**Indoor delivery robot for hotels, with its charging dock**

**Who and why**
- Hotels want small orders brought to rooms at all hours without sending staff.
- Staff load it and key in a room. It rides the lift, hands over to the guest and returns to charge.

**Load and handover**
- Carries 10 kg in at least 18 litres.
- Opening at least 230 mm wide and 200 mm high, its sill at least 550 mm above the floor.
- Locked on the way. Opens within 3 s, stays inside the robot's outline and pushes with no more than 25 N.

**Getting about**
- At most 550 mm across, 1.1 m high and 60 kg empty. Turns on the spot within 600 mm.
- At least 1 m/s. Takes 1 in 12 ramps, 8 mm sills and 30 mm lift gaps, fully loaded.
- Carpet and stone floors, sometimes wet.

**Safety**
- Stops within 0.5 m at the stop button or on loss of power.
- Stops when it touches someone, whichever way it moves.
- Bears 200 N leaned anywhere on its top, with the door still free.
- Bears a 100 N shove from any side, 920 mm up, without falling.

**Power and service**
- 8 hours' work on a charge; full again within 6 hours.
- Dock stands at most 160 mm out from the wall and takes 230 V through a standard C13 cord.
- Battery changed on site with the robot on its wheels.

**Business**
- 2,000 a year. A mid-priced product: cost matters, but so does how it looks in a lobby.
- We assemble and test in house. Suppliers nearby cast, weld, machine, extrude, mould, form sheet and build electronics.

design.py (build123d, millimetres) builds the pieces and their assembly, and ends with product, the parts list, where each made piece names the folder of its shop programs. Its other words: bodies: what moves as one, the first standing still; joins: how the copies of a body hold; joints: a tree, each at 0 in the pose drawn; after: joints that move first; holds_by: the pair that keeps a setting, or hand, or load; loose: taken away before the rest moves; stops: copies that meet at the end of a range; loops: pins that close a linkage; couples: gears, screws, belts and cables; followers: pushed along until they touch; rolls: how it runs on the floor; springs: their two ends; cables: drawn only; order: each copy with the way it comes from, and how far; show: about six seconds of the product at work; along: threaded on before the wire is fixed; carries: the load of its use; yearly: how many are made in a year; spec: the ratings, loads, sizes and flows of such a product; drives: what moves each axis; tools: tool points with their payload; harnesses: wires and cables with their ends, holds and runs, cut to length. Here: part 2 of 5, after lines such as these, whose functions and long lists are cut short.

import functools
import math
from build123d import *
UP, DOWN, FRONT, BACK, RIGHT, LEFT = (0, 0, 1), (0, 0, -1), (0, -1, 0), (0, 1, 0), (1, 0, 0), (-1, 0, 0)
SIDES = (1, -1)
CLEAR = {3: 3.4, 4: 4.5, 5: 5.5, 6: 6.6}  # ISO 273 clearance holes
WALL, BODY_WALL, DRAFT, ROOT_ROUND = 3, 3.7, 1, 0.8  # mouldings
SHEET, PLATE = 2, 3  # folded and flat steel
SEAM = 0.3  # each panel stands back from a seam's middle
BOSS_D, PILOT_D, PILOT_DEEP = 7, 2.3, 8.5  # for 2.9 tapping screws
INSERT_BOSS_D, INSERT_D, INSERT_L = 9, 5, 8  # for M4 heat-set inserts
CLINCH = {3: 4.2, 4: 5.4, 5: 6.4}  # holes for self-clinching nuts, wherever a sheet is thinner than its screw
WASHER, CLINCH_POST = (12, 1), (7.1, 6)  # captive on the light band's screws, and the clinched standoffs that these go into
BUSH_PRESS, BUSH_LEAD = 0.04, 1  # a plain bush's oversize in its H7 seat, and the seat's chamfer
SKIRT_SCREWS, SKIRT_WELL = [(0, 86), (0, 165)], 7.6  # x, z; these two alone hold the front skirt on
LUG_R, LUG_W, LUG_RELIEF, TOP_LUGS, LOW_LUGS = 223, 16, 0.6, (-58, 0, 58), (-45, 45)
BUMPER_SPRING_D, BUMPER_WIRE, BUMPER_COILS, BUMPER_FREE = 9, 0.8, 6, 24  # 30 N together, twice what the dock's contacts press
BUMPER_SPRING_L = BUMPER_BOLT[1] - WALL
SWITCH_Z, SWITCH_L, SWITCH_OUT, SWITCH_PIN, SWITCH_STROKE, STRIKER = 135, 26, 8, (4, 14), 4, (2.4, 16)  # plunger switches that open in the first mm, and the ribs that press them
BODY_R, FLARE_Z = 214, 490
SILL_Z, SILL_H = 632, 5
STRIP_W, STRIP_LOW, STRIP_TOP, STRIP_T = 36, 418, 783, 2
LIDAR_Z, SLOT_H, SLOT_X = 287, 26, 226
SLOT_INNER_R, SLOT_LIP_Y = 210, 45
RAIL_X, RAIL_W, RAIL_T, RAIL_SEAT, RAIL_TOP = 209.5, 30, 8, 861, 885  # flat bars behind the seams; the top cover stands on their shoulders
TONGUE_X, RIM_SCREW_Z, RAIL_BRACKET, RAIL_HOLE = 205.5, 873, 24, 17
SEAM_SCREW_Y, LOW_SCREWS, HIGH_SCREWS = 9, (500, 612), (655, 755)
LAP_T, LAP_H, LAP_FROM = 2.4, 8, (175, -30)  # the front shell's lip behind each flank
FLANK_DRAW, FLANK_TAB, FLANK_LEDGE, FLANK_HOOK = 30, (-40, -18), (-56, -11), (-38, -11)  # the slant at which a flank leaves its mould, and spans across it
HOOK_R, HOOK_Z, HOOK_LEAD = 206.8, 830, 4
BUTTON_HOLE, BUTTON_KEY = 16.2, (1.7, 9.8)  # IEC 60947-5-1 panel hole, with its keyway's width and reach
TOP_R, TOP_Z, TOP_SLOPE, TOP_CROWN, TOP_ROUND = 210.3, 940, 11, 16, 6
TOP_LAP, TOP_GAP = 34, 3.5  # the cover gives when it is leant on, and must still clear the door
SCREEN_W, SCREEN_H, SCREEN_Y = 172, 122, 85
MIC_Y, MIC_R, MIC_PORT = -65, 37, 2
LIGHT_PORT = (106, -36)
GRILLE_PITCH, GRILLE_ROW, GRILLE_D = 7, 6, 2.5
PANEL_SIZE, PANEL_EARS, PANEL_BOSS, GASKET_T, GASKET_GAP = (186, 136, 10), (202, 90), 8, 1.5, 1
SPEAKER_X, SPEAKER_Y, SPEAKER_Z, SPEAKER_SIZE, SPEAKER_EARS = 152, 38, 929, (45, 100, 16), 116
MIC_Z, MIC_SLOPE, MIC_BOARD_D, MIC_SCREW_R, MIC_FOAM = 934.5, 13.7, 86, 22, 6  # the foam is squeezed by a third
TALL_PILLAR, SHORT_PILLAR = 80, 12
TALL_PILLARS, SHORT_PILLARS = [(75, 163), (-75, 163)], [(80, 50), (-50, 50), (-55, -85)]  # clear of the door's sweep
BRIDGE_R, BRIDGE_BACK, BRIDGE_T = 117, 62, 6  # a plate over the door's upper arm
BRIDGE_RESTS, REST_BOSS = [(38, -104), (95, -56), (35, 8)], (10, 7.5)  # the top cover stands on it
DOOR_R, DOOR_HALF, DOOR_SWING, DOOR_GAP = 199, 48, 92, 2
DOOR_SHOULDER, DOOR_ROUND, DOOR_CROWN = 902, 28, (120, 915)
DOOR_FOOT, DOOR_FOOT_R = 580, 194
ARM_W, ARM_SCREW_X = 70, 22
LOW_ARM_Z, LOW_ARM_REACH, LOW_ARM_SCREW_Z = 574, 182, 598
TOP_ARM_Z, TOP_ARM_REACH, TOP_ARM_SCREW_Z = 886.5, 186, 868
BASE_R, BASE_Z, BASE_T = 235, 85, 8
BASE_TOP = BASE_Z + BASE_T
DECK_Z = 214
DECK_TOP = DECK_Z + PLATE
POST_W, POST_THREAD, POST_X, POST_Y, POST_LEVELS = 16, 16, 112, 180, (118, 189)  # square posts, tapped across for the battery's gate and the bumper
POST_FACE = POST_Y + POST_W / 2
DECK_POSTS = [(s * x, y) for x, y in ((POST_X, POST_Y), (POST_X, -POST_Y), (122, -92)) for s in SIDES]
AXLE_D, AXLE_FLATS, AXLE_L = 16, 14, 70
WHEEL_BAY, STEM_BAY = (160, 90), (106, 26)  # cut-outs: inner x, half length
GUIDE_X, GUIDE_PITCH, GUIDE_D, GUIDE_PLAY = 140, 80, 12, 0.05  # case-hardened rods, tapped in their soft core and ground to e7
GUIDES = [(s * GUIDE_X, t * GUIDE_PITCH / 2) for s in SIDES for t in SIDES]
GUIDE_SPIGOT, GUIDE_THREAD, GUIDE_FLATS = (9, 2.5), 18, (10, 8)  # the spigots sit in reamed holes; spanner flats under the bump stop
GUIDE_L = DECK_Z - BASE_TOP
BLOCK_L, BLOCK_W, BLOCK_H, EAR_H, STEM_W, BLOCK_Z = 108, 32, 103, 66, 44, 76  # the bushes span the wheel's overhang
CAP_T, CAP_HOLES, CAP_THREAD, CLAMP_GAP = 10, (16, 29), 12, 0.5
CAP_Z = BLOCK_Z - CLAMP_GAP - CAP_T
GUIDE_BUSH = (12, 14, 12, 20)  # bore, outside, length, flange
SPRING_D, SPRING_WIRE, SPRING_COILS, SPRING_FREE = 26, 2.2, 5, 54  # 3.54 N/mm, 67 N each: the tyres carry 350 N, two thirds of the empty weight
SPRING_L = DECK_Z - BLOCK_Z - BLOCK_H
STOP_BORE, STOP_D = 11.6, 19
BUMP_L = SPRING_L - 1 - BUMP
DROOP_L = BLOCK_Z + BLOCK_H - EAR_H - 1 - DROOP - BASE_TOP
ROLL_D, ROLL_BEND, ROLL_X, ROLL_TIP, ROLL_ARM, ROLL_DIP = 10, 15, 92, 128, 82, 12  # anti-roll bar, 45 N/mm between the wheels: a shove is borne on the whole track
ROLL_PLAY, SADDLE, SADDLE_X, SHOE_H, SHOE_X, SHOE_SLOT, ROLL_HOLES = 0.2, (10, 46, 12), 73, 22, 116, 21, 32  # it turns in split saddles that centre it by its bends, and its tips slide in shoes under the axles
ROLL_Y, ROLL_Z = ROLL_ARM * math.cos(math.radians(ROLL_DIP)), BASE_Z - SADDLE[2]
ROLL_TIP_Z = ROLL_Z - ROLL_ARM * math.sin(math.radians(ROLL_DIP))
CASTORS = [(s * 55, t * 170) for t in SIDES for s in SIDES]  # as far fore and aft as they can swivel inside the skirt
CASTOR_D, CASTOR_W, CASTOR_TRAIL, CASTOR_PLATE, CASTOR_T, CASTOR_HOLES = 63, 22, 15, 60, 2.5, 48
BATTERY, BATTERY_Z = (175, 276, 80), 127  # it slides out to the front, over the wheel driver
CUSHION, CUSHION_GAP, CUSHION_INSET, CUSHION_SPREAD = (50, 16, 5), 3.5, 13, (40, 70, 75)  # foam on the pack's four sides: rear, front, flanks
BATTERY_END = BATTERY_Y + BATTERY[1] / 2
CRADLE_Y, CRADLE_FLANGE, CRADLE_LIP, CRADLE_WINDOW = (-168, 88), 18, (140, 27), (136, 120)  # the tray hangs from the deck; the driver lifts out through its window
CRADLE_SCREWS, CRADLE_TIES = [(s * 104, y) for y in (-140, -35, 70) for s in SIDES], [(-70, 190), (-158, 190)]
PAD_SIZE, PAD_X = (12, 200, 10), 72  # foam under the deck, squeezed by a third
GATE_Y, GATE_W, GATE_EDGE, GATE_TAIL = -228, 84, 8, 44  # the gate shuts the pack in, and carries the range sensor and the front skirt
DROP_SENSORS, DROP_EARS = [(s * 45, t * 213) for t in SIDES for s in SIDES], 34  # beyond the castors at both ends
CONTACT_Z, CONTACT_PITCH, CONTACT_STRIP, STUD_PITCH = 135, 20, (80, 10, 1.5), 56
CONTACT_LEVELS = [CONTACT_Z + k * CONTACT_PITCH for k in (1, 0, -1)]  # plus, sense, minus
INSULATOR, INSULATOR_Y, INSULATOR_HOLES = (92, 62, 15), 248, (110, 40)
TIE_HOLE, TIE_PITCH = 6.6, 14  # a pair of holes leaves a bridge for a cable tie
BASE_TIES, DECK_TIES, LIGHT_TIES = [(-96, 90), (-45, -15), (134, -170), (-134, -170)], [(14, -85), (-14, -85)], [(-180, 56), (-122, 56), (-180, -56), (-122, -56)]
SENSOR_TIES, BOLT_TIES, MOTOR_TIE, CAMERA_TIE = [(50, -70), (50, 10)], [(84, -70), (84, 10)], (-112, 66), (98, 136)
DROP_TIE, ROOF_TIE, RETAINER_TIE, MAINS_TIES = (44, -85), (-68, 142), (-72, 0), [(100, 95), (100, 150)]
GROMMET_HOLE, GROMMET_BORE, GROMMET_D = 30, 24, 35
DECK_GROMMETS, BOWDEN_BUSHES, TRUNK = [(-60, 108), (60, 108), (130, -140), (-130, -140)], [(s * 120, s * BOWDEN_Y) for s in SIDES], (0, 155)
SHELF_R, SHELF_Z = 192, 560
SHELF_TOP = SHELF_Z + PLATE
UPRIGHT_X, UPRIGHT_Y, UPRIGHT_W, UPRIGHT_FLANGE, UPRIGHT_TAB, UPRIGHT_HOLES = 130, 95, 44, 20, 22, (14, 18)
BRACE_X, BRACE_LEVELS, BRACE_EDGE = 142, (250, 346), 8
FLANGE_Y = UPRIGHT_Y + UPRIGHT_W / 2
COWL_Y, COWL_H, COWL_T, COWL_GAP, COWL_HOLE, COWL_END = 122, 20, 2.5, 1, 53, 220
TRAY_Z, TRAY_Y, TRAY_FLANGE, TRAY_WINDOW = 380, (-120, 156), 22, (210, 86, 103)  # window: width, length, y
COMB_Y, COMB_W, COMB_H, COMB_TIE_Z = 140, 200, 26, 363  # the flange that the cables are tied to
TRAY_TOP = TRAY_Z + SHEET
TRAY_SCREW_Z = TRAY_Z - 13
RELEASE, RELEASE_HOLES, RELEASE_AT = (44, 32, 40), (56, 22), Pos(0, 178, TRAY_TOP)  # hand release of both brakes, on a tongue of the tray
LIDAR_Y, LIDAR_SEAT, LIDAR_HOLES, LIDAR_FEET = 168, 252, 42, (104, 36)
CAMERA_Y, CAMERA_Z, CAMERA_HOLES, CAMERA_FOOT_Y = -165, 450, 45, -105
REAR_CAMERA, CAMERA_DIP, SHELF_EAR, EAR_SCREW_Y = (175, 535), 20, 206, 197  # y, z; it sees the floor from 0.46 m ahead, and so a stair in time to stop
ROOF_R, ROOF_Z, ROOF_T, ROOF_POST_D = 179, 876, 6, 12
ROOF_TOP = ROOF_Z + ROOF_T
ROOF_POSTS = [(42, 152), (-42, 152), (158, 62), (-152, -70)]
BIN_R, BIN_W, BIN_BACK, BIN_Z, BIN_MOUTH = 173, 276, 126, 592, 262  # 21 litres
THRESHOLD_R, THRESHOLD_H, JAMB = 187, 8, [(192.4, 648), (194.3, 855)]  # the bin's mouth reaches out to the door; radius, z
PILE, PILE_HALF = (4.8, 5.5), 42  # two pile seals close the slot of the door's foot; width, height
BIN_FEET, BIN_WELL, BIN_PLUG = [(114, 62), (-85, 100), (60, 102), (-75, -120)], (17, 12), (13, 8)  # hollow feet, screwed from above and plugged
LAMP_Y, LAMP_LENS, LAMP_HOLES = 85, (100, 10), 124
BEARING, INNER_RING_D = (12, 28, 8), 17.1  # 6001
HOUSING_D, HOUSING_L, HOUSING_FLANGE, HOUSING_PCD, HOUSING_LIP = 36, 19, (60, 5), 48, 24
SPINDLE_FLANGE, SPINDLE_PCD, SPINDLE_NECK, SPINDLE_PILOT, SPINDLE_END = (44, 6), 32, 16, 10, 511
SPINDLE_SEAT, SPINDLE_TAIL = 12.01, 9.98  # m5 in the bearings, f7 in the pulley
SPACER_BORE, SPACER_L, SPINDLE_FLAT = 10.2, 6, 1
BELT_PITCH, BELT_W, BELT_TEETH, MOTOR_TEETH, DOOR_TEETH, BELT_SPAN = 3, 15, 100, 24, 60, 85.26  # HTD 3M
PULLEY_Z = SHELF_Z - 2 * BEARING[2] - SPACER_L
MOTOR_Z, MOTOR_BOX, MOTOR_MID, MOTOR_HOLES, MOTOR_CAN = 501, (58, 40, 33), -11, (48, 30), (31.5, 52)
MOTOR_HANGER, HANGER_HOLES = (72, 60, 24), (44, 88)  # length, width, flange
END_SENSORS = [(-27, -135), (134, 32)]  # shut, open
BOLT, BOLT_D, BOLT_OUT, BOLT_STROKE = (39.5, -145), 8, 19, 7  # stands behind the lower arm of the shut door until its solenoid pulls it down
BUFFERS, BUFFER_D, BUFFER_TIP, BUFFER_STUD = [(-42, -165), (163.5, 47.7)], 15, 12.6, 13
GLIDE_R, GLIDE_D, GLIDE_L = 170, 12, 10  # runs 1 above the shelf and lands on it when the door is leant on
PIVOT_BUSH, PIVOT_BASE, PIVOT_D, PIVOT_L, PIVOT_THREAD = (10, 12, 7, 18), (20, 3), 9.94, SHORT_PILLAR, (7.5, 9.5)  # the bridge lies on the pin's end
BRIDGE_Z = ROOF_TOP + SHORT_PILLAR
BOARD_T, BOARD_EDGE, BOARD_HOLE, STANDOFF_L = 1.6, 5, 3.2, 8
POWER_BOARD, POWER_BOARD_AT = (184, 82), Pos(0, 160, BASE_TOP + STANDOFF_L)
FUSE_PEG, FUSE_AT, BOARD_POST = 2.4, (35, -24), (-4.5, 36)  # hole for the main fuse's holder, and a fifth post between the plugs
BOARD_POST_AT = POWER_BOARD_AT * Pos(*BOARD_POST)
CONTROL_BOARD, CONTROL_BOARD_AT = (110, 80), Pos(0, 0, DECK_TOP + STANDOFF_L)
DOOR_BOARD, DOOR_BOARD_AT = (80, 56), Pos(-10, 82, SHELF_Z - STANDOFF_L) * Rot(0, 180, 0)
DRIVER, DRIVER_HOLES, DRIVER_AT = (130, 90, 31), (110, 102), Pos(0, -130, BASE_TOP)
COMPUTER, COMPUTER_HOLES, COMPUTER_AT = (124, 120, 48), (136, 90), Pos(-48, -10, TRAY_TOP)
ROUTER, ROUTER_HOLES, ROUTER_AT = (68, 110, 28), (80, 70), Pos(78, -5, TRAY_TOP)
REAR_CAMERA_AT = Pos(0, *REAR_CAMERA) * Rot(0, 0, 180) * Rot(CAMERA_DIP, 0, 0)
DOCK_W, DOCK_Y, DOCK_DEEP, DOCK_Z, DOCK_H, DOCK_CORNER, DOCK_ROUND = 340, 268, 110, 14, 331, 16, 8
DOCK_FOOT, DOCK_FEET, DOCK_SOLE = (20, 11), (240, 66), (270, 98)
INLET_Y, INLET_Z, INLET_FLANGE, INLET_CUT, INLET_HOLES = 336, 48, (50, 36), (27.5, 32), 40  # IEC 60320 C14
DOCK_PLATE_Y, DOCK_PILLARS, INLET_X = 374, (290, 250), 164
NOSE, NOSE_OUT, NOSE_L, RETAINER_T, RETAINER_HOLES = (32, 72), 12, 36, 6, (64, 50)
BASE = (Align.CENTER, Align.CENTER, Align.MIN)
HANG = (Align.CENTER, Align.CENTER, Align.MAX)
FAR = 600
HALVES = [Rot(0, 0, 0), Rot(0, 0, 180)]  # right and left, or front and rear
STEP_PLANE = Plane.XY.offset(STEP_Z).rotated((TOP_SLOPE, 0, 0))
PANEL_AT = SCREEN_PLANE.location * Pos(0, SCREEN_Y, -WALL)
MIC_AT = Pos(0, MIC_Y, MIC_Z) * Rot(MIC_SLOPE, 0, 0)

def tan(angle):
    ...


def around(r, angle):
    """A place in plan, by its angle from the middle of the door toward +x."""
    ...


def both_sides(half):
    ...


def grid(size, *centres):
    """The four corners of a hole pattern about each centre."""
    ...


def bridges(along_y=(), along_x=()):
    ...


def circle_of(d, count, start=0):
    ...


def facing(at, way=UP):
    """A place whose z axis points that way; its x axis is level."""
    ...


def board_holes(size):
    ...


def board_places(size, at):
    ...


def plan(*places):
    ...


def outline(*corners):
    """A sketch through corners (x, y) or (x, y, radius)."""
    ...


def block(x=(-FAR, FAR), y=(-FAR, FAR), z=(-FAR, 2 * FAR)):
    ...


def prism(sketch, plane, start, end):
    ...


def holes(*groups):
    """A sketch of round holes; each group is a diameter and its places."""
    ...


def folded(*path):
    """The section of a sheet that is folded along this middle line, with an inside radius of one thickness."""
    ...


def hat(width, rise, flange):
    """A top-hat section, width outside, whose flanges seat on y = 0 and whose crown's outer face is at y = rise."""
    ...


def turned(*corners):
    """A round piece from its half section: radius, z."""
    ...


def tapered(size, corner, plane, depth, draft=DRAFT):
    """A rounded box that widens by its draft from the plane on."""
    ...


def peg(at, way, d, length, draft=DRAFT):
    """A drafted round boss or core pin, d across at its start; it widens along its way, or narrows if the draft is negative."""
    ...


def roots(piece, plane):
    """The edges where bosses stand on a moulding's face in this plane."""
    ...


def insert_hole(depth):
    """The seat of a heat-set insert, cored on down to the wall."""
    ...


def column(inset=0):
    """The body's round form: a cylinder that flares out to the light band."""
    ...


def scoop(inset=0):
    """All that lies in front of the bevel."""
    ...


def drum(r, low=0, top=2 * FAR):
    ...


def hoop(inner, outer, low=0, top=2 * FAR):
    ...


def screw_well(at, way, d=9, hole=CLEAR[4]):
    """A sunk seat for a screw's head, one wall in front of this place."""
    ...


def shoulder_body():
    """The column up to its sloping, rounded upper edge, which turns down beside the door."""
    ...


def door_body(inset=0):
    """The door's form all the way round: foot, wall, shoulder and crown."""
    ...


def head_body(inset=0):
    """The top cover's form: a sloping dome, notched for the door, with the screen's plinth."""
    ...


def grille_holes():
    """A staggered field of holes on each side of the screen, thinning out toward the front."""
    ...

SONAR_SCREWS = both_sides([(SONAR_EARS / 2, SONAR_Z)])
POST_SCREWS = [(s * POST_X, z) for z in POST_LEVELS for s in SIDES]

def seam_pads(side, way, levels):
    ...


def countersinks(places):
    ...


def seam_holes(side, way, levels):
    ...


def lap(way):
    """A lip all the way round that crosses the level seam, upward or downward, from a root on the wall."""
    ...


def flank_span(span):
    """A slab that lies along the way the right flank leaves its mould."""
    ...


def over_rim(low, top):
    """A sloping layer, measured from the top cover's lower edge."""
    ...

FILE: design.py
@functools.cache
def make_right_flank():
    hook = peg((0, 0, HOOK_Z - LAP_H), UP, 2 * (HOOK_R + LAP_H * tan(HOOK_LEAD)), 4 * LAP_H, -HOOK_LEAD) - drum(HOOK_R - WALL)
    with BuildPart() as flank:
        add(shoulder_body() & block((0, FAR), (-SEAM, -FAR), (SILL_Z + SEAM, TOP_Z)))
        add(scoop(), mode=Mode.SUBTRACT)
        add(drum(BODY_R - BODY_WALL) - scoop(BODY_WALL), mode=Mode.SUBTRACT)
        add(drum(DOOR_R + DOOR_GAP), mode=Mode.SUBTRACT)
        add(drum(BODY_R - BODY_WALL) & over_rim(0, FAR), mode=Mode.SUBTRACT)  # the top cover laps in here
        add((hoop(HOOK_R - WALL, BODY_R - 1) & over_rim(-WALL, 0) & flank_span(FLANK_LEDGE)) - scoop(1))  # its corner stands on this ledge
        add(hook & over_rim(-1, LAP_H) & flank_span(FLANK_HOOK))  # and holds the jamb in by this hook
        add(lap(-1) & flank_span(FLANK_TAB))  # stands on the front shell and hooks behind it
        add(seam_pads(1, -1, HIGH_SCREWS))
        add(seam_holes(1, -1, HIGH_SCREWS), mode=Mode.SUBTRACT)
    return flank.part


def make_left_flank():
    with BuildPart() as flank:
        add(make_right_flank())
        mirror(about=Plane.YZ, mode=Mode.REPLACE)
    return flank.part


def make_flank_strip():
    with BuildPart() as strip:
        with BuildSketch(Plane.YZ):
            with Locations((0, (STRIP_LOW + STRIP_TOP) / 2)):
                SlotOverall(STRIP_TOP - STRIP_LOW, STRIP_W, rotation=90)
        extrude(amount=FAR)
        add(column(-STRIP_T), mode=Mode.INTERSECT)
        add(column(), mode=Mode.SUBTRACT)
    return strip.part


def door_sector(low=DOOR_FOOT):
    return prism(outline((0, 0), around(FAR, DOOR_HALF), around(FAR, -DOOR_HALF)), Plane.XY, low, 2 * FAR)


def make_door():
    with BuildPart() as door:
        add(door_body())
        add(door_body(WALL), mode=Mode.SUBTRACT)
        add(door_sector(), mode=Mode.INTERSECT)
        add(drum(DOOR_CROWN[0]), mode=Mode.SUBTRACT)
        for x in (ARM_SCREW_X, -ARM_SCREW_X):
            head, foot = (x, -TOP_ARM_REACH, TOP_ARM_SCREW_Z), (x, -LOW_ARM_REACH, LOW_ARM_SCREW_Z)
            add([peg(head, FRONT, BOSS_D, 20) & drum(DOOR_R - 1), peg(foot, FRONT, 14, 20) & drum(DOOR_FOOT_R - 1)])
            add([peg(head, FRONT, PILOT_D, PILOT_DEEP, 0), door_screw_well(x)], mode=Mode.SUBTRACT)
    return door.part


def door_screw_well(x):
    return screw_well((x, -LOW_ARM_REACH, LOW_ARM_SCREW_Z), FRONT)


PANEL_SEATS = [PANEL_AT * Pos(x, y, -PANEL_BOSS) for x, y in grid(PANEL_EARS)]
MIC_SEATS = [MIC_AT * Pos(x, y) for x, y in circle_of(2 * MIC_SCREW_R, 3)]
SPEAKER_SEATS = [Pos(x, y, SPEAKER_Z) for x, y in grid((2 * SPEAKER_X, SPEAKER_EARS), (0, SPEAKER_Y))]
PILLAR_SEATS = [Pos(x, y, ROOF_TOP + TALL_PILLAR) for x, y in TALL_PILLARS]
REST_SEATS = [Pos(x, y, BRIDGE_Z + BRIDGE_T) for x, y in both_sides(BRIDGE_RESTS)]
RIM_SCREWS_AT = [facing((s * (TOP_R - 1.2), SEAM_SCREW_Y, RIM_SCREW_Z), (s, 0, 0)) for s in SIDES]  # under the rear shell's edge
MICS = [(0, 0), *circle_of(2 * MIC_R, 6)]
MIC_PILOT = (1.7, 5.5)  # for 2.2 tapping screws


def headroom(seat):
    """From a seat straight up to the top cover's outer face."""
    return max(point.Z for point, normal in head_body().find_intersection_points(Axis(seat.position, UP))) - seat.position.Z


def top_boss(seat, d):
    """An upright boss from a seat, which may slope, up into the top cover."""
    return (Pos(seat.position) * Rot(0, 0, 90) * peg((0, 0, -2), UP, d, headroom(seat) + 2 - WALL / 2, 0.6)).split(Plane(seat))


def rail_pad(side):
    """A flat inside the top cover's rim, which lies on a rail's tongue and runs on, drafted, up to the dome."""
    outer, top = TOP_R - 2.5, TOP_Z + 20
    section = [(TONGUE_X, RAIL_SEAT), (outer, RAIL_SEAT), (outer, top), (TONGUE_X - 1, top), (TONGUE_X, RAIL_TOP)]
    return prism(outline(*[(side * x, z) for x, z in section]), Plane.XZ, -RAIL_W / 2, RAIL_W / 2) & head_body(WALL / 2)


def moulded_top_cover():
    with BuildPart() as cover:
        add(head_body())
        add(head_body(WALL), mode=Mode.SUBTRACT)
        split(bisect_by=STEP_PLANE.offset(-TOP_LAP))
        add(door_body(-TOP_GAP), mode=Mode.SUBTRACT)
        for seats, d, (bore, deep) in ((PANEL_SEATS + SPEAKER_SEATS, BOSS_D, (PILOT_D, PILOT_DEEP)), (MIC_SEATS, 5, MIC_PILOT)):
            add([top_boss(seat, d) for seat in seats])
            add([seat * drum(bore / 2, -1, deep) for seat in seats], mode=Mode.SUBTRACT)
        add([top_boss(seat, INSERT_BOSS_D) for seat in PILLAR_SEATS])
        add([seat * insert_hole(headroom(seat) - WALL - 0.5) for seat in PILLAR_SEATS], mode=Mode.SUBTRACT)
        add([top_boss(seat, REST_BOSS[0]) - peg(seat.position, UP, REST_BOSS[1], headroom(seat), -0.6) for seat in REST_SEATS])
        add(block(y=(-RAIL_W / 2 - SEAM, RAIL_W / 2 + SEAM), z=(0, RAIL_SEAT)), mode=Mode.SUBTRACT)  # notches for the rails
        add([rail_pad(side) for side in SIDES])
        with BuildSketch(Plane(PANEL_AT).offset(-1)):
            RectangleRounded(SCREEN_W, SCREEN_H, 1.5)
        extrude(amount=2 * WALL, dir=UP, mode=Mode.SUBTRACT)
        with BuildSketch(Plane.XY.offset(DOOR_CROWN[1])):
            add(holes((GRILLE_D, grille_holes()), (MIC_PORT, [LIGHT_PORT, *plan(*[MIC_AT * Pos(x, y) for x, y in MICS])])))
        extrude(amount=100, mode=Mode.SUBTRACT)
    return cover.part


def make_top_cover():
    with BuildPart() as cover:
        add(moulded_top_cover())
        add(countersinks(RIM_SCREWS_AT), mode=Mode.SUBTRACT)
    return cover.part


def make_screen_gasket():
    with BuildPart() as gasket:
        with BuildSketch():
            RectangleRounded(*PANEL_SIZE[:2], 4)
            RectangleRounded(SCREEN_W + 2, SCREEN_H + 2, 2, mode=Mode.SUBTRACT)
        extrude(amount=GASKET_T)
    return gasket.part


def make_microphone_gasket():
    with BuildPart() as gasket:
        with BuildSketch():
            Circle(MIC_BOARD_D / 2 + 4)
            add(holes((6, MICS), (9, circle_of(2 * MIC_SCREW_R, 3))), mode=Mode.SUBTRACT)
        extrude(amount=MIC_FOAM)
    return gasket.part


def bin_body(inset=0, top=ROOF_Z):
    with BuildPart() as body:
        for z in (BIN_Z + inset, top):
            grow = (z - BIN_Z) * tan(DRAFT) - inset
            with BuildSketch(Plane.XY.offset(z)) as section:
                Circle(BIN_R + grow)
                with Locations((0, BIN_BACK + grow)):
                    Rectangle(BIN_W + 2 * grow, FAR, align=(Align.CENTER, Align.MAX), mode=Mode.INTERSECT)
                fillet(section.vertices(), 25 + grow)
        loft(ruled=True)
        fillet(body.faces().sort_by(Axis.Z)[0].edges(), 12 - inset)
    return body.part


def bin_mouth(grow=0):
    """The opening, which steps out over the jambs' upper ends."""
    def edge(z, step=0):
        return BIN_MOUTH / 2 + grow + step + (z - SILL_Z) * tan(DRAFT), z

    top = JAMB[1][1]
    side = [(*edge(SILL_Z - grow), 5 + grow), edge(top), edge(top, WALL), edge(ROOF_Z + 50, WALL)]
    return prism(outline(*side, *[(-x, *rest) for x, *rest in side[::-1]]), Plane.XZ, 50, THRESHOLD_R + 1)


def bin_wells(d, low):
    return [peg((x, y, low), UP, d, BIN_Z + WALL - low) for x, y in BIN_FEET]


def make_bin():
    nose = SILL_Z - THRESHOLD_H
    reach = turned((0, nose), (THRESHOLD_R, nose), (THRESHOLD_R, SILL_Z + 2), *JAMB, (0, JAMB[1][1]))
    with BuildPart() as tub:
        add(bin_body())
        add(bin_wells(BIN_WELL[0], SHELF_TOP))
        fillet(roots(tub, Plane.XY.offset(BIN_Z)), ROOT_ROUND)
        add(bin_mouth(WALL) & reach)  # threshold and jambs
        add(hoop(THRESHOLD_R - 2, THRESHOLD_R, nose, SILL_Z) & block((5 - BIN_MOUTH / 2, BIN_MOUTH / 2 - 5), (-FAR, 0)))  # nose for the seal
        add([bin_body(WALL, ROOF_Z + 1), bin_mouth(), *bin_wells(BIN_WELL[1], SHELF_TOP + WALL)], mode=Mode.SUBTRACT)
        with Locations(*[(x, y, SHELF_TOP + WALL) for x, y in BIN_FEET]):
            Hole(CLEAR[4] / 2, WALL)
    return tub.part


def pile_seal(r):
    with BuildPart() as seal:
        with BuildSketch(Plane.XZ.rotated((0, 0, -90 - PILE_HALF))):
            with Locations((r, SILL_Z - THRESHOLD_H)):
                Rectangle(*PILE[::-1], align=Align.MIN)
        revolve(axis=Axis.Z, revolution_arc=2 * PILE_HALF)
    return seal.part


# ---------------------------------------------------------------- chassis

CASTOR_SCREWS = grid((CASTOR_HOLES, CASTOR_HOLES), *CASTORS)
DRIVER_SCREWS = grid(DRIVER_HOLES, *plan(DRIVER_AT))
DROP_SCREWS = [(x + s * DROP_EARS / 2, y) for x, y in DROP_SENSORS for s in SIDES]
SKIRT_PEGS = [around(LUG_R, a) for a in LOW_LUGS]
SADDLE_SCREWS, SHOE_SCREWS = grid((2 * SADDLE_X, ROLL_HOLES), (0, ROLL_Y)), grid((2 * SHOE_X, ROLL_HOLES))
TOP_LUG_SCREWS = [around(LUG_R, a + half) for half in (0, 180) for a in TOP_LUGS]
UPRIGHTS_AT = [half * Pos(UPRIGHT_X, s * UPRIGHT_Y, DECK_TOP) for half in HALVES for s in SIDES]
UPRIGHT_SCREWS, SHELF_SCREWS = [plan(*[at * Pos(x, s * UPRIGHT_HOLES[1] / 2) for at in UPRIGHTS_AT for s in SIDES]) for x in (SHEET + UPRIGHT_HOLES[0], -UPRIGHT_HOLES[0])]
RAIL_SCREWS, STAY_SCREWS = [grid((2 * x, 2 * SEAM_SCREW_Y)) for x in (RAIL_X + RAIL_HOLE, RAIL_X - RAIL_T - RAIL_HOLE)]  # in the deck, in the shelf
LIDAR_FOOT_SCREWS, LIDAR_SCREWS = grid(LIDAR_FEET, (0, LIDAR_Y)), grid((LIDAR_HOLES, LIDAR_HOLES), (0, LIDAR_Y))
DECK_NUTS = RAIL_SCREWS + LIDAR_FOOT_SCREWS
CRADLE_W, CRADLE_RISE = BATTERY[0] + 2 * (CUSHION_GAP + SHEET), BATTERY_Z - SHEET - DECK_Z


def make_base_plate():
    with BuildPart() as plate:
        with BuildSketch():
            Circle(BASE_R)
            for x, half in (WHEEL_BAY, STEM_BAY):
                with Locations((x + 50, 0), (-x - 50, 0)):
                    RectangleRounded(100, 2 * half, 4, mode=Mode.SUBTRACT)
            with Locations((0, -BASE_R)):  # room for the gate's tail
                RectangleRounded(GATE_TAIL + 4, 28, 4, mode=Mode.SUBTRACT)
            add(holes((CLEAR[6], DECK_POSTS), (GUIDE_SPIGOT[0], GUIDES), (14, DROP_SENSORS), (5, CASTOR_SCREWS), (4, DRIVER_SCREWS + SKIRT_PEGS + SADDLE_SCREWS),
                      bridges(BASE_TIES), (3, DROP_SCREWS + plan(*board_places(POWER_BOARD, POWER_BOARD_AT), BOARD_POST_AT))), mode=Mode.SUBTRACT)
        extrude(amount=BASE_T)
    return plate.part


def make_deck():
    with BuildPart() as deck:
        with BuildSketch():
            Circle(BASE_R)
            add(holes((CLEAR[6], DECK_POSTS), (GUIDE_SPIGOT[0], GUIDES), (GROMMET_HOLE, DECK_GROMMETS), (PIVOT_BUSH[1], BOWDEN_BUSHES), (CLINCH[5], UPRIGHT_SCREWS),
                      (CLINCH[4], DECK_NUTS + CRADLE_SCREWS), (CLINCH_POST[0], TOP_LUG_SCREWS), bridges([*DECK_TIES, DROP_TIE], LIGHT_TIES),
                      (3, plan(*board_places(CONTROL_BOARD, CONTROL_BOARD_AT)))), mode=Mode.SUBTRACT)
        extrude(amount=PLATE)
    return deck.part


def make_deck_post():
    with BuildPart() as post:
        Box(POST_W, POST_W, GUIDE_L, align=BASE)
        with Locations(facing((0, 0, GUIDE_L)), facing((0, 0, 0), DOWN)):
            CounterBoreHole(2.5, 3, POST_THREAD, POST_THREAD + 3)  # M6
        for d, z in post_holes():
            with Locations(facing((0, POST_W / 2, z), BACK)):
                Hole(d / 2)
    return post.part


def post_holes():
    """Each tapped hole across a deck post: thread, z."""
    return [(5, z - BASE_TOP) for z in POST_LEVELS] + [(8, SWITCH_Z - BASE_TOP)]


def make_guide_rod():
    (spigot_d, spigot_l), (flats, flats_l) = GUIDE_SPIGOT, GUIDE_FLATS
    with BuildPart() as rod:
        with Locations((0, 0, GUIDE_L / 2)):
            Cylinder((spigot_d - GUIDE_PLAY) / 2, GUIDE_L + 2 * spigot_l)
            chamfer(rod.edges().filter_by(GeomType.CIRCLE), 0.5)
            Cylinder((GUIDE_D - GUIDE_PLAY) / 2, GUIDE_L)
        chamfer(rod.edges().filter_by(GeomType.CIRCLE).group_by(SortBy.RADIUS)[-1], 0.3)
        with Locations(facing((0, 0, GUIDE_L + spigot_l)), facing((0, 0, -spigot_l), DOWN)):
            CounterBoreHole(2.1, 2.5, GUIDE_THREAD, GUIDE_THREAD + 3)  # M5
        add([block(x=(s * flats / 2, s * FAR), z=(GUIDE_L - flats_l, FAR)) for s in SIDES], mode=Mode.SUBTRACT)
    return rod.part


def make_roof_post():
    length = ROOF_Z - SHELF_TOP
    with BuildPart() as rod:
        Cylinder(ROOF_POST_D / 2, length, align=BASE)
        chamfer(rod.edges().filter_by(GeomType.CIRCLE), 0.5)
        with Locations(facing((0, 0, length)), facing((0, 0, 0), DOWN)):
            CounterBoreHole(2.5, 3, POST_THREAD, POST_THREAD + 3)  # M6
    return rod.part


def make_axle_block():
    with BuildPart() as carrier:
        with BuildSketch(Plane.YZ):
            add(outline(*both_sides([(STEM_W / 2, 0), (STEM_W / 2, BLOCK_H - EAR_H), (BLOCK_L / 2, BLOCK_H - EAR_H), (BLOCK_L / 2, BLOCK_H)])))
            Rectangle(AXLE_D + 0.2, 2 * (AXLE_FLATS - CLAMP_GAP), mode=Mode.SUBTRACT)  # the axle's flat stands proud, so the cap squeezes it
        extrude(amount=BLOCK_W / 2, both=True)
        with Locations(*[(0, s * GUIDE_PITCH / 2, BLOCK_H) for s in SIDES]):
            Hole(GUIDE_BUSH[1] / 2)
        chamfer(carrier.edges().filter_by(GeomType.CIRCLE), BUSH_LEAD)
        with Locations(*[facing((x, y, 0), DOWN) for x, y in grid(CAP_HOLES)]):
            CounterBoreHole(2.1, 2.5, CAP_THREAD, CAP_THREAD + 3)  # M5
    return carrier.part


def make_axle_cap():
    outer, inner = BLOCK_W / 2 + 1, SHOE_X - GUIDE_X - 7
    with BuildPart() as cap:
        with BuildSketch():
            with Locations(((outer + inner) / 2, 0)):
                RectangleRounded(outer - inner, STEM_W + 3, 3)
            add(holes((CLEAR[5], grid(CAP_HOLES)), (4, [(SHOE_X - GUIDE_X, s * ROLL_HOLES / 2) for s in SIDES])), mode=Mode.SUBTRACT)
        extrude(amount=CAP_T)
    return cap.part


def make_anti_roll_bar():
    with BuildPart() as bar:
        with BuildLine():
            FilletPolyline(*both_sides([(ROLL_TIP, -ROLL_ARM), (ROLL_X, -ROLL_ARM), (ROLL_X, 0)]), radius=ROLL_BEND)
        with BuildSketch(Plane((ROLL_TIP, -ROLL_ARM, 0), UP, RIGHT)):
            Circle(ROLL_D / 2)
        sweep()
        chamfer(bar.faces().filter_by(GeomType.PLANE).edges(), 0.5)
    return bar.part


def make_bar_saddle():
    """Half a bearing; two of them close round the anti-roll bar."""
    with BuildPart() as saddle:
        Box(*SADDLE, align=BASE)
        with Locations(facing((0, 0, 0), RIGHT)):
            Hole((ROLL_D + ROLL_PLAY) / 2)
        with GridLocations(0, ROLL_HOLES, 1, 2):
            Hole(CLEAR[4] / 2)
    return saddle.part


def make_bar_shoe():
    with BuildPart() as shoe:
        Box(*SADDLE[:2], SHOE_H, align=HANG)
        with BuildSketch(Plane.YZ):
            with Locations((0, ROLL_TIP_Z - CAP_Z)):
                SlotOverall(SHOE_SLOT, ROLL_D + ROLL_PLAY)
        extrude(amount=SADDLE[0], both=True, mode=Mode.SUBTRACT)
        with GridLocations(0, ROLL_HOLES, 1, 2):
            Hole(CLEAR[4] / 2)
    return shoe.part


def sleeve(bore, d, length):
    with BuildPart() as tube:
        Cylinder(d / 2, length, align=BASE)
        Hole(bore / 2)
    return tube.part


def make_suspension_spring():
    return sleeve(SPRING_D - 2 * SPRING_WIRE, SPRING_D, SPRING_L)


def make_bump_stop():
    return sleeve(STOP_BORE, STOP_D, BUMP_L)


def make_droop_stop():
    return sleeve(STOP_BORE, STOP_D, DROOP_L)


def make_bumper_spring():
    return sleeve(BUMPER_SPRING_D - 2 * BUMPER_WIRE, BUMPER_SPRING_D, BUMPER_SPRING_L)


def make_battery_tray():
    floor, lip = CRADLE_RISE + SHEET / 2, BATTERY_END + CUSHION_GAP + SHEET / 2
    with BuildPart() as tray:
        with BuildSketch(Plane.XZ.offset(-CRADLE_Y[1])):
            add(hat(CRADLE_W, CRADLE_RISE, CRADLE_FLANGE))
        extrude(amount=CRADLE_Y[1] - CRADLE_Y[0])
        with BuildSketch(Plane.YZ):  # rear lip
            add(folded((CRADLE_Y[1], floor), (lip, floor), (lip, CRADLE_RISE + CRADLE_LIP[1])))
        extrude(amount=CRADLE_LIP[0] / 2, both=True)
        with BuildSketch():
            with Locations(*plan(DRIVER_AT)):
                RectangleRounded(*CRADLE_WINDOW, 4)
            add(holes((CLEAR[4], CRADLE_SCREWS)))
        extrude(amount=CRADLE_RISE, mode=Mode.SUBTRACT)
        with BuildSketch(Plane.YZ):
            add(holes(bridges(along_x=[(y, z - DECK_Z) for y, z in CRADLE_TIES])))
        extrude(amount=CRADLE_W, both=True, mode=Mode.SUBTRACT)
    return tray.part


def make_battery_gate():
    (low, top), rise = POST_LEVELS, GATE_Y + POST_FACE
    with BuildPart() as gate:
        with BuildSketch(Plane.XY.offset(low - GATE_EDGE)):
            add(hat(GATE_W, rise, POST_X + GATE_EDGE - GATE_W / 2))
        extrude(amount=top - low + 2 * GATE_EDGE)
        with BuildSketch(Plane.XZ.offset(-rise)):  # tail for the skirt's lower screw
            with Locations((0, SKIRT_SCREWS[0][1] - GATE_EDGE)):
                RectangleRounded(GATE_TAIL, GATE_TAIL, 4, align=(Align.CENTER, Align.MIN))
        extrude(amount=-SHEET)
        with BuildSketch(Plane.XZ):
            add(holes((CLEAR[5], POST_SCREWS), (CLINCH[4], SKIRT_SCREWS), (CLINCH[3], SONAR_SCREWS)))
        extrude(amount=-rise, mode=Mode.SUBTRACT)
    return gate.part


def foam_pad(size):
    with BuildPart() as pad:
        with BuildSketch():
            RectangleRounded(*size[:2], 5)
        extrude(amount=size[2])
    return pad.part


def make_battery_pad():
    return foam_pad(PAD_SIZE)


def make_battery_cushion():
    return foam_pad(CUSHION)


STUDS = [(s * STUD_PITCH / 2, z - CONTACT_Z) for s in SIDES for z in CONTACT_LEVELS]


def insulator_body(inset=0, past=0):
    return tapered([v - 2 * inset for v in INSULATOR[:2]], 6 - inset, Plane.XY.offset(-inset), inset - INSULATOR[2] - WALL - past)


def make_strip_insulator():
    with BuildPart() as insulator:
        add(insulator_body())
        with BuildSketch(Plane.XY.offset(-INSULATOR[2])):
            RectangleRounded(INSULATOR_HOLES[0] + 12, INSULATOR[1] + 6, 6)
        extrude(amount=-WALL)
        fillet(roots(insulator, Plane.XY.offset(-INSULATOR[2])), ROOT_ROUND)
        add(insulator_body(WALL, 1), mode=Mode.SUBTRACT)
        with Locations(*STUDS, *grid(INSULATOR_HOLES)):
            Hole(CLEAR[3] / 2)
    return insulator.part


def make_charging_strip():
    with BuildPart() as strip:
        with BuildSketch():
            RectangleRounded(*CONTACT_STRIP[:2], 2)
            add(holes((3, both_sides([(STUD_PITCH / 2, 0)]))), mode=Mode.SUBTRACT)  # flush M3 clinch studs
        extrude(amount=CONTACT_STRIP[2])
    return strip.part


# ---------------------------------------------------------------- upper frame

TRAY_SCREWS = [t * UPRIGHT_Y + s * UPRIGHT_HOLES[1] / 2 for t in SIDES for s in SIDES]
UNIT_SCREWS = grid(COMPUTER_HOLES, *plan(COMPUTER_AT)) + grid(ROUTER_HOLES, *plan(ROUTER_AT)) + both_sides([(CAMERA_HOLES / 2, CAMERA_FOOT_Y)]) + grid(RELEASE_HOLES, *plan(RELEASE_AT))
BRACE_SCREWS, COWL_SCREWS = [(s * BRACE_X, z) for s in SIDES for z in BRACE_LEVELS], both_sides([(BRACE_X, LIDAR_Z)])

HANGER_SCREWS = grid(HANGER_HOLES, (MOTOR_MID - BELT_SPAN, 0))
EAR_SCREWS = both_sides([(CAMERA_HOLES / 2, EAR_SCREW_Y)])
HOUSING_SCREWS = circle_of(HOUSING_PCD, 4, 45)
SPINDLE_SCREWS = circle_of(SPINDLE_PCD, 4, 45)


def make_upright():
    height, mid, side = SHELF_Z - DECK_TOP, SHEET / 2, (UPRIGHT_W - SHEET) / 2
    with BuildPart() as upright:
        with BuildSketch(Plane.XZ):  # web with a foot outward and a head inward
            add(folded((SHEET + UPRIGHT_TAB, mid), (mid, mid), (mid, height - mid), (-UPRIGHT_TAB, height - mid)))
        extrude(amount=UPRIGHT_W / 2 - 2 * SHEET - 1, both=True)
        with BuildSketch(Plane.XY.offset(UPRIGHT_TAB)):  # channel
            add(folded((UPRIGHT_FLANGE, side), (mid, side), (mid, -side), (UPRIGHT_FLANGE, -side)))
        extrude(amount=height - 2 * UPRIGHT_TAB)
        for x, z, d in ((SHEET + UPRIGHT_HOLES[0], SHEET, CLEAR[5]), (-UPRIGHT_HOLES[0], height, CLINCH[5])):
            with Locations(*[(x, s * UPRIGHT_HOLES[1] / 2, z) for s in SIDES]):
                Hole(d / 2, SHEET)
        with Locations(*[facing((SHEET, s * UPRIGHT_HOLES[1] / 2, TRAY_SCREW_Z - DECK_TOP), RIGHT) for s in SIDES]):
            Hole(CLEAR[4] / 2, SHEET)
        with Locations(*[facing((BRACE_X - UPRIGHT_X, 0, z - DECK_TOP), BACK) for z in (*BRACE_LEVELS, LIDAR_Z)]):
            Hole(CLINCH[4] / 2)
    return upright.part


def make_cross_brace():
    (low, top), bay = BRACE_LEVELS, (BRACE_X - BRACE_EDGE) / 2
    with BuildPart() as brace:
        with BuildSketch():
            with Locations((0, (low + top) / 2)):
                RectangleRounded(2 * (BRACE_X + BRACE_EDGE), top - low + 2 * BRACE_EDGE, 4)
            for x, foot, tip in ((-bay, low + 6, top - 6), (0, top - 6, low + 6), (bay, low + 6, top - 6)):  # a truss of three windows
                add(outline((x - bay + 14, foot, 4), (x + bay - 14, foot, 4), (x, tip, 4)), mode=Mode.SUBTRACT)
            add(holes((CLEAR[4], BRACE_SCREWS)), mode=Mode.SUBTRACT)
        extrude(amount=SHEET)
    return brace.part


def cowl_slab(grow=0):
    return tapered((FAR, COWL_H + 2 * grow), 2, Plane(facing((0, 0, LIDAR_Z), BACK)), FAR / 2)


def make_lidar_cowl():
    """A black pocket round the lidar that closes the slot from inside."""
    r = SLOT_INNER_R - COWL_GAP
    with BuildPart() as cowl:
        add(cowl_slab(COWL_T) & drum(r) & block(y=(SLOT_LIP_Y, FAR)))
        add(block((-COWL_END, COWL_END), (SLOT_LIP_Y, SLOT_LIP_Y + COWL_T), (LIDAR_Z - COWL_H / 2, LIDAR_Z + COWL_H / 2)))
        add(drum(r - COWL_T) & block(y=(-FAR, COWL_Y)), mode=Mode.SUBTRACT)
        add([peg((x, FLANGE_Y, z), BACK, INSERT_BOSS_D, COWL_Y - FLANGE_Y + 1) for x, z in COWL_SCREWS])
        fillet(roots(cowl, Plane.XZ.offset(-COWL_Y)), ROOT_ROUND)
        add([cowl_slab() & block(y=(COWL_Y + COWL_T, FAR)), Pos(0, LIDAR_Y) * drum(COWL_HOLE / 2, 0, LIDAR_Z)], mode=Mode.SUBTRACT)
        add([peg((x, COWL_Y + COWL_T, z), FRONT, CLEAR[4], COWL_Y + COWL_T - FLANGE_Y) for x, z in COWL_SCREWS], mode=Mode.SUBTRACT)
    return cowl.part


def rail_holes():
    """Each tapped hole through a rail: thread, y, z."""
    levels = [(3, z) for z in (*LOW_SCREWS, *HIGH_SCREWS, RIM_SCREW_Z)] + [(4, z + RAIL_HOLE) for z in (DECK_TOP, SHELF_TOP)]
    return [(d, s * SEAM_SCREW_Y, z - DECK_TOP) for d, z in levels for s in SIDES]


def make_seam_rail():
    with BuildPart() as rail:
        Box(RAIL_T, RAIL_W, RAIL_TOP - DECK_TOP, align=(Align.MAX, Align.CENTER, Align.MIN))
        add(block(x=(TONGUE_X - RAIL_X, FAR), z=(RAIL_SEAT - DECK_TOP, 2 * FAR)), mode=Mode.SUBTRACT)
        for d, y, z in rail_holes():
            with Locations(facing((0, y, z), RIGHT)):
                Hole(d / 2)
    return rail.part


def make_rail_bracket():
    with BuildPart() as bracket:
        with BuildSketch(Plane.XZ):
            add(folded((RAIL_BRACKET, SHEET / 2), (SHEET / 2, SHEET / 2), (SHEET / 2, RAIL_BRACKET)))
        extrude(amount=RAIL_W / 2, both=True)
        with Locations(*[p for s in SIDES for p in (facing((RAIL_HOLE, s * SEAM_SCREW_Y, SHEET)), facing((SHEET, s * SEAM_SCREW_Y, RAIL_HOLE), RIGHT))]):
            Hole(CLEAR[4] / 2, SHEET)
    return bracket.part


def make_electronics_tray():
    x = UPRIGHT_X - SHEET / 2
    with BuildPart() as tray:
        with BuildSketch(Plane.XZ.offset(-TRAY_Y[1])):
            add(folded(*both_sides([(x, -TRAY_FLANGE), (x, SHEET / 2)])))
        extrude(amount=TRAY_Y[1] - TRAY_Y[0])
        with BuildSketch():  # tongue for the brake release
            half, tip = RELEASE_HOLES[0] / 2 + 9, RELEASE_AT.position.Y + RELEASE_HOLES[1] / 2 + 9
            add(outline(*both_sides([(half, TRAY_Y[1]), (half, tip, 5)])))
        extrude(amount=SHEET)
        with BuildSketch():
            with Locations((0, TRAY_WINDOW[2])):  # cable way
                RectangleRounded(*TRAY_WINDOW[:2], 3)
            add(holes((CLINCH[4], UNIT_SCREWS)))
        extrude(amount=SHEET, mode=Mode.SUBTRACT)
        with BuildSketch(Plane.YZ):
            add(folded((TRAY_Y[1], SHEET / 2), (COMB_Y + SHEET / 2, SHEET / 2), (COMB_Y + SHEET / 2, -COMB_H)))
        extrude(amount=COMB_W / 2, both=True)
        with Locations(facing((0, COMB_Y, COMB_TIE_Z - TRAY_Z), FRONT)), GridLocations(TIE_PITCH, 0, 14, 1):
            Hole(TIE_HOLE / 2, SHEET)
        with Locations(*[facing((0, y, TRAY_SCREW_Z - TRAY_Z), RIGHT) for y in TRAY_SCREWS]):
            Hole(CLINCH[4] / 2)
    return tray.part


def make_lidar_bracket():
    with BuildPart() as bracket:
        with BuildSketch(Plane.XZ):
            add(hat(LIDAR_FEET[0] - 24, LIDAR_SEAT - DECK_TOP, 20))
        extrude(amount=LIDAR_HOLES / 2 + 7, both=True)
        with BuildSketch():
            add(holes((CLEAR[4], grid(LIDAR_FEET)), (CLINCH[3], grid((LIDAR_HOLES, LIDAR_HOLES)))))
        extrude(amount=LIDAR_SEAT, mode=Mode.SUBTRACT)
    return bracket.part


def make_camera_bracket():
    reach, rise = CAMERA_FOOT_Y - CAMERA_Y, CAMERA_Z - TRAY_TOP
    with BuildPart() as bracket:
        with BuildSketch(Plane.YZ):
            add(folded((reach + 12, SHEET / 2), (SHEET / 2, SHEET / 2), (SHEET / 2, rise + 12)))
        extrude(amount=CAMERA_HOLES / 2 + 10, both=True)
        with Locations(*both_sides([(CAMERA_HOLES / 2, reach)])):
            Hole(CLEAR[4] / 2)
        with Locations(*[facing((s * CAMERA_HOLES / 2, 0, rise), BACK) for s in SIDES]):
            Hole(CLEAR[3] / 2)
    return bracket.part


def make_rear_camera_bracket():
    """Hangs under the shelf's ear and dips the camera toward the floor."""
    back = Plane(Pos(0, 0, -SHELF_Z) * REAR_CAMERA_AT * facing((0, SHEET / 2, 0), BACK))
    low = back.from_local_coords((0, 12))
    corner = low.Y - (SHEET / 2 + low.Z) * tan(CAMERA_DIP)
    with BuildPart() as bracket:
        with BuildSketch(Plane.YZ):
            add(folded((SHELF_EAR, -SHEET / 2), (corner, -SHEET / 2), (low.Y, low.Z)))
        extrude(amount=CAMERA_HOLES / 2 + 10, both=True)
        with Locations(*EAR_SCREWS):
            Hole(CLINCH[4] / 2, SHEET)
        with Locations(back), GridLocations(CAMERA_HOLES, 0, 2, 1):
            Hole(CLEAR[3] / 2, SHEET)
    return bracket.part


def make_shelf():
    with BuildPart() as shelf:
        with BuildSketch():
            Circle(SHELF_R)
            RectangleRounded(CAMERA_HOLES + 20, SHELF_EAR, 5, align=(Align.CENTER, Align.MIN))
            add(holes((HOUSING_LIP, [(0, 0)]), (GROMMET_HOLE, [TRUNK]), (BUTTON_HOLE, [BOLT]), (CLEAR[6], ROOF_POSTS), (CLEAR[5], SHELF_SCREWS), (CLEAR[4], EAR_SCREWS),
                      (8, END_SENSORS), bridges([*SENSOR_TIES, *BOLT_TIES, CAMERA_TIE], [MOTOR_TIE]), (CLINCH[4], HOUSING_SCREWS + HANGER_SCREWS + BUFFERS + BIN_FEET + STAY_SCREWS),
                      (3, plan(*board_places(DOOR_BOARD, DOOR_BOARD_AT)))), mode=Mode.SUBTRACT)
        extrude(amount=PLATE)
    return shelf.part


def make_roof_plate():
    with BuildPart() as roof:
        with BuildSketch():
            Circle(ROOF_R)
            RectangleRounded(190, ROOF_R + 3, 20, align=(Align.CENTER, Align.MIN))
            with Locations((0, LAMP_Y)):
                RectangleRounded(LAMP_LENS[0] + 1, LAMP_LENS[1] + 1, 2, mode=Mode.SUBTRACT)
            add(holes((CLEAR[5], [(0, 0)]), (GROMMET_HOLE, [TRUNK]), (CLEAR[6], ROOF_POSTS), (CLEAR[4], TALL_PILLARS), (4, SHORT_PILLARS),
                      bridges(along_x=[ROOF_TIE]), (3, both_sides([(LAMP_HOLES / 2, LAMP_Y)]))), mode=Mode.SUBTRACT)
        extrude(amount=ROOF_T)
    return roof.part


def make_head_bridge():
    with BuildPart() as bridge:
        with BuildSketch() as section:
            Circle(BRIDGE_R)
            with Locations((0, BRIDGE_BACK)):
                Rectangle(FAR, FAR, align=(Align.CENTER, Align.MIN), mode=Mode.SUBTRACT)
            fillet(section.vertices().group_by(Axis.Y)[-1], 10)
            add(holes((CLEAR[4], SHORT_PILLARS)), mode=Mode.SUBTRACT)
        extrude(amount=BRIDGE_T)
    return bridge.part


def bare_board(size, *more_holes):
    with BuildPart() as board:
        with BuildSketch():
            RectangleRounded(*size, 3)
            add(holes((BOARD_HOLE, board_holes(size)), *more_holes), mode=Mode.SUBTRACT)
        extrude(amount=BOARD_T)
    return board.part


def make_power_board():
    return bare_board(POWER_BOARD, (FUSE_PEG, [FUSE_AT]), (BOARD_HOLE, [BOARD_POST]))


def make_control_board():
    return bare_board(CONTROL_BOARD)


def make_door_board():
    return bare_board(DOOR_BOARD)


def make_microphone_board():
    with BuildPart() as board:
        with BuildSketch():
            Circle(MIC_BOARD_D / 2)
            add(holes((2.7, circle_of(2 * MIC_SCREW_R, 3)), (0.8, MICS)), mode=Mode.SUBTRACT)
        extrude(amount=BOARD_T)
    return board.part


# ---------------------------------------------------------------- door drive


def make_bearing_housing():
    bore, (flange_d, flange_t) = BEARING[1] / 2, HOUSING_FLANGE
    with BuildPart() as housing:
        with BuildSketch(Plane.XZ):
            add(outline((bore + 0.5, 0), (flange_d / 2, 0), (flange_d / 2, -flange_t), (HOUSING_D / 2, -flange_t, 0.4), (HOUSING_D / 2, -HOUSING_L), (HOUSING_LIP / 2, -HOUSING_L),
                        (HOUSING_LIP / 2, -2 * BEARING[2]), (bore, -2 * BEARING[2]), (bore, -0.5)))
        revolve(axis=Axis.Z)
        with Locations(*HOUSING_SCREWS):
            Hole(CLEAR[4] / 2)
    return housing.part


def make_door_spindle():
    (flange_d, flange_t), seat, r = SPINDLE_FLANGE, SPINDLE_SEAT / 2, SPINDLE_TAIL / 2
    shoulder, end, pilot = SHELF_Z - LOW_ARM_Z, SPINDLE_END - LOW_ARM_Z, SPINDLE_PILOT / 2 - 0.1
    lead_in = shoulder - 2 * BEARING[2]
    with BuildPart() as spindle:
        with BuildSketch(Plane.XZ):
            add(outline((0, SHEET), (pilot - 0.5, SHEET), (pilot, SHEET - 0.5), (pilot, 0), (flange_d / 2, 0), (flange_d / 2, -flange_t), (SPINDLE_NECK / 2, -flange_t, 1),
                        (SPINDLE_NECK / 2, shoulder), (seat, shoulder), (seat, lead_in + 1), (r, lead_in), (r, end + 0.5), (r - 0.5, end), (0, end)))
        revolve(axis=Axis.Z)
        with Locations(*SPINDLE_SCREWS):
            Hole(4 / 2)
        add(block(x=(r - SPINDLE_FLAT, FAR), z=(end, PULLEY_Z - LOW_ARM_Z)), mode=Mode.SUBTRACT)  # flat for the pulley's set screw
    return spindle.part


def make_spindle_spacer():
    return sleeve(SPACER_BORE, SPINDLE_NECK, SPACER_L)


def make_motor_hanger():
    length, width, flange = MOTOR_HANGER
    with BuildPart() as hanger:
        with BuildSketch(Plane.YZ.offset(MOTOR_MID)):
            add(hat(width, MOTOR_Z - SHELF_Z, flange))
        extrude(amount=length / 2, both=True)
        with BuildSketch():
            add(holes((14, [(0, 0)]), (CLEAR[4], grid(MOTOR_HOLES, (MOTOR_MID, 0)))))
            with Locations(*grid(HANGER_HOLES, (MOTOR_MID, 0))):  # slots to tension the belt
                SlotCenterToCenter(6, CLEAR[4])
        extrude(amount=MOTOR_Z - SHELF_Z, mode=Mode.SUBTRACT)
    return hanger.part


def door_arm(reach, screw_z, screw_d, *more_holes):
    """A radial arm whose end is folded to meet the door."""
    with BuildPart() as arm:
        with BuildSketch(Plane.YZ):
            add(folded((0, SHEET / 2), (SHEET / 2 - reach, SHEET / 2), (SHEET / 2 - reach, screw_z + math.copysign(9, screw_z))))
        extrude(amount=ARM_W / 2, both=True)
        Cylinder(ARM_W / 2, SHEET, align=BASE)
        with BuildSketch():
            add(holes(*more_holes))
            with Locations((0, -reach / 2 - 6)):
                SlotOverall(reach - 80, ARM_W - 44, rotation=90)
        extrude(amount=SHEET, mode=Mode.SUBTRACT)
        with Locations(*[facing((s * ARM_SCREW_X, -reach, screw_z), FRONT) for s in SIDES]):
            Hole(screw_d / 2, SHEET)
    return arm.part


def make_lower_door_arm():
    return door_arm(LOW_ARM_REACH, LOW_ARM_SCREW_Z - LOW_ARM_Z, CLINCH[4], (SPINDLE_PILOT, [(0, 0)]), (CLEAR[4], SPINDLE_SCREWS), (CLEAR[3], [(0, -GLIDE_R)]))


def make_door_glide():
    return sleeve(PILOT_D, GLIDE_D, GLIDE_L)


def make_upper_door_arm():
    return door_arm(TOP_ARM_REACH, TOP_ARM_SCREW_Z - TOP_ARM_Z, CLEAR[3], (PIVOT_BUSH[1], [(0, 0)]))


def make_pivot_pin():
    r, (base_d, base_h) = PIVOT_D / 2, PIVOT_BASE
    with BuildPart() as pin:
        with BuildSketch(Plane.XZ):
            add(outline((0, 0), (base_d / 2, 0), (base_d / 2, base_h), (r, base_h), (r, PIVOT_L - 1), (r - 1, PIVOT_L), (0, PIVOT_L)))
        revolve(axis=Axis.Z)
        with Locations(facing((0, 0, 0), DOWN)):
            CounterBoreHole(2.1, 2.5, *PIVOT_THREAD)  # M5
    return pin.part


# ---------------------------------------------------------------- dock

DOCK_MID = DOCK_Z + DOCK_H / 2
DOCK_PILLAR_PLACES = grid(DOCK_PILLARS, (0, DOCK_MID + 22))
RETAINER_SCREWS = grid(RETAINER_HOLES, (0, CONTACT_Z))
RETAINER_Y = DOCK_Y - NOSE_OUT + NOSE_L
PLUNGERS = [(0, z - CONTACT_Z) for z in CONTACT_LEVELS]


def dock_body(inset=0, past=0):
    less = inset + (DOCK_DEEP - inset) * tan(DRAFT)
    with BuildPart() as body:
        add(tapered((DOCK_W - 2 * less, DOCK_H - 2 * less), DOCK_CORNER - less, Plane(facing((0, DOCK_Y + inset, DOCK_MID), BACK)), DOCK_DEEP - inset + past))
        fillet(body.faces().sort_by(Axis.Y)[0].edges(), DOCK_ROUND - inset)
    return body.part


def inlet_notch():
    y, half = INLET_Y - INLET_FLANGE[0] / 2 - 1, INLET_FLANGE[1] / 2 + 1
    return prism(outline((y, INLET_Z - half, 4), (y + 120, INLET_Z - half - 2), (y + 120, INLET_Z + half + 2), (y, INLET_Z + half, 4)), Plane.YZ, INLET_X - 10, DOCK_W / 2 + 10)


def sole_notch():
    return block((-DOCK_SOLE[0] / 2 - 1, DOCK_SOLE[0] / 2 + 1), (DOCK_PLATE_Y - 4, FAR), (0, DOCK_Z + 2 * WALL))


def make_dock_housing():
    with BuildPart() as housing:
        add(dock_body())
        add([dock_body(WALL, 1), inlet_notch(), sole_notch()], mode=Mode.SUBTRACT)
        seat = DOCK_PLATE_Y - TALL_PILLAR
        for places, y, d, bore in ((DOCK_PILLAR_PLACES, seat, INSERT_BOSS_D, insert_hole(seat - DOCK_Y - WALL)), (RETAINER_SCREWS, RETAINER_Y, BOSS_D - 1, drum(PILOT_D / 2, 0, PILOT_DEEP))):
            add([peg((x, y, z), FRONT, d, y - DOCK_Y - 2, 0.6) for x, z in places])
            add([facing((x, y, z), FRONT) * bore for x, z in places], mode=Mode.SUBTRACT)
        fillet(roots(housing, Plane.XZ.offset(-DOCK_Y - WALL)), ROOT_ROUND)
        with BuildSketch(Plane.XZ):
            with Locations((0, CONTACT_Z)):
                RectangleRounded(NOSE[0] + 1.2, NOSE[1] + 1.2, 8.6)
        extrude(amount=-FAR, mode=Mode.SUBTRACT)
    return housing.part
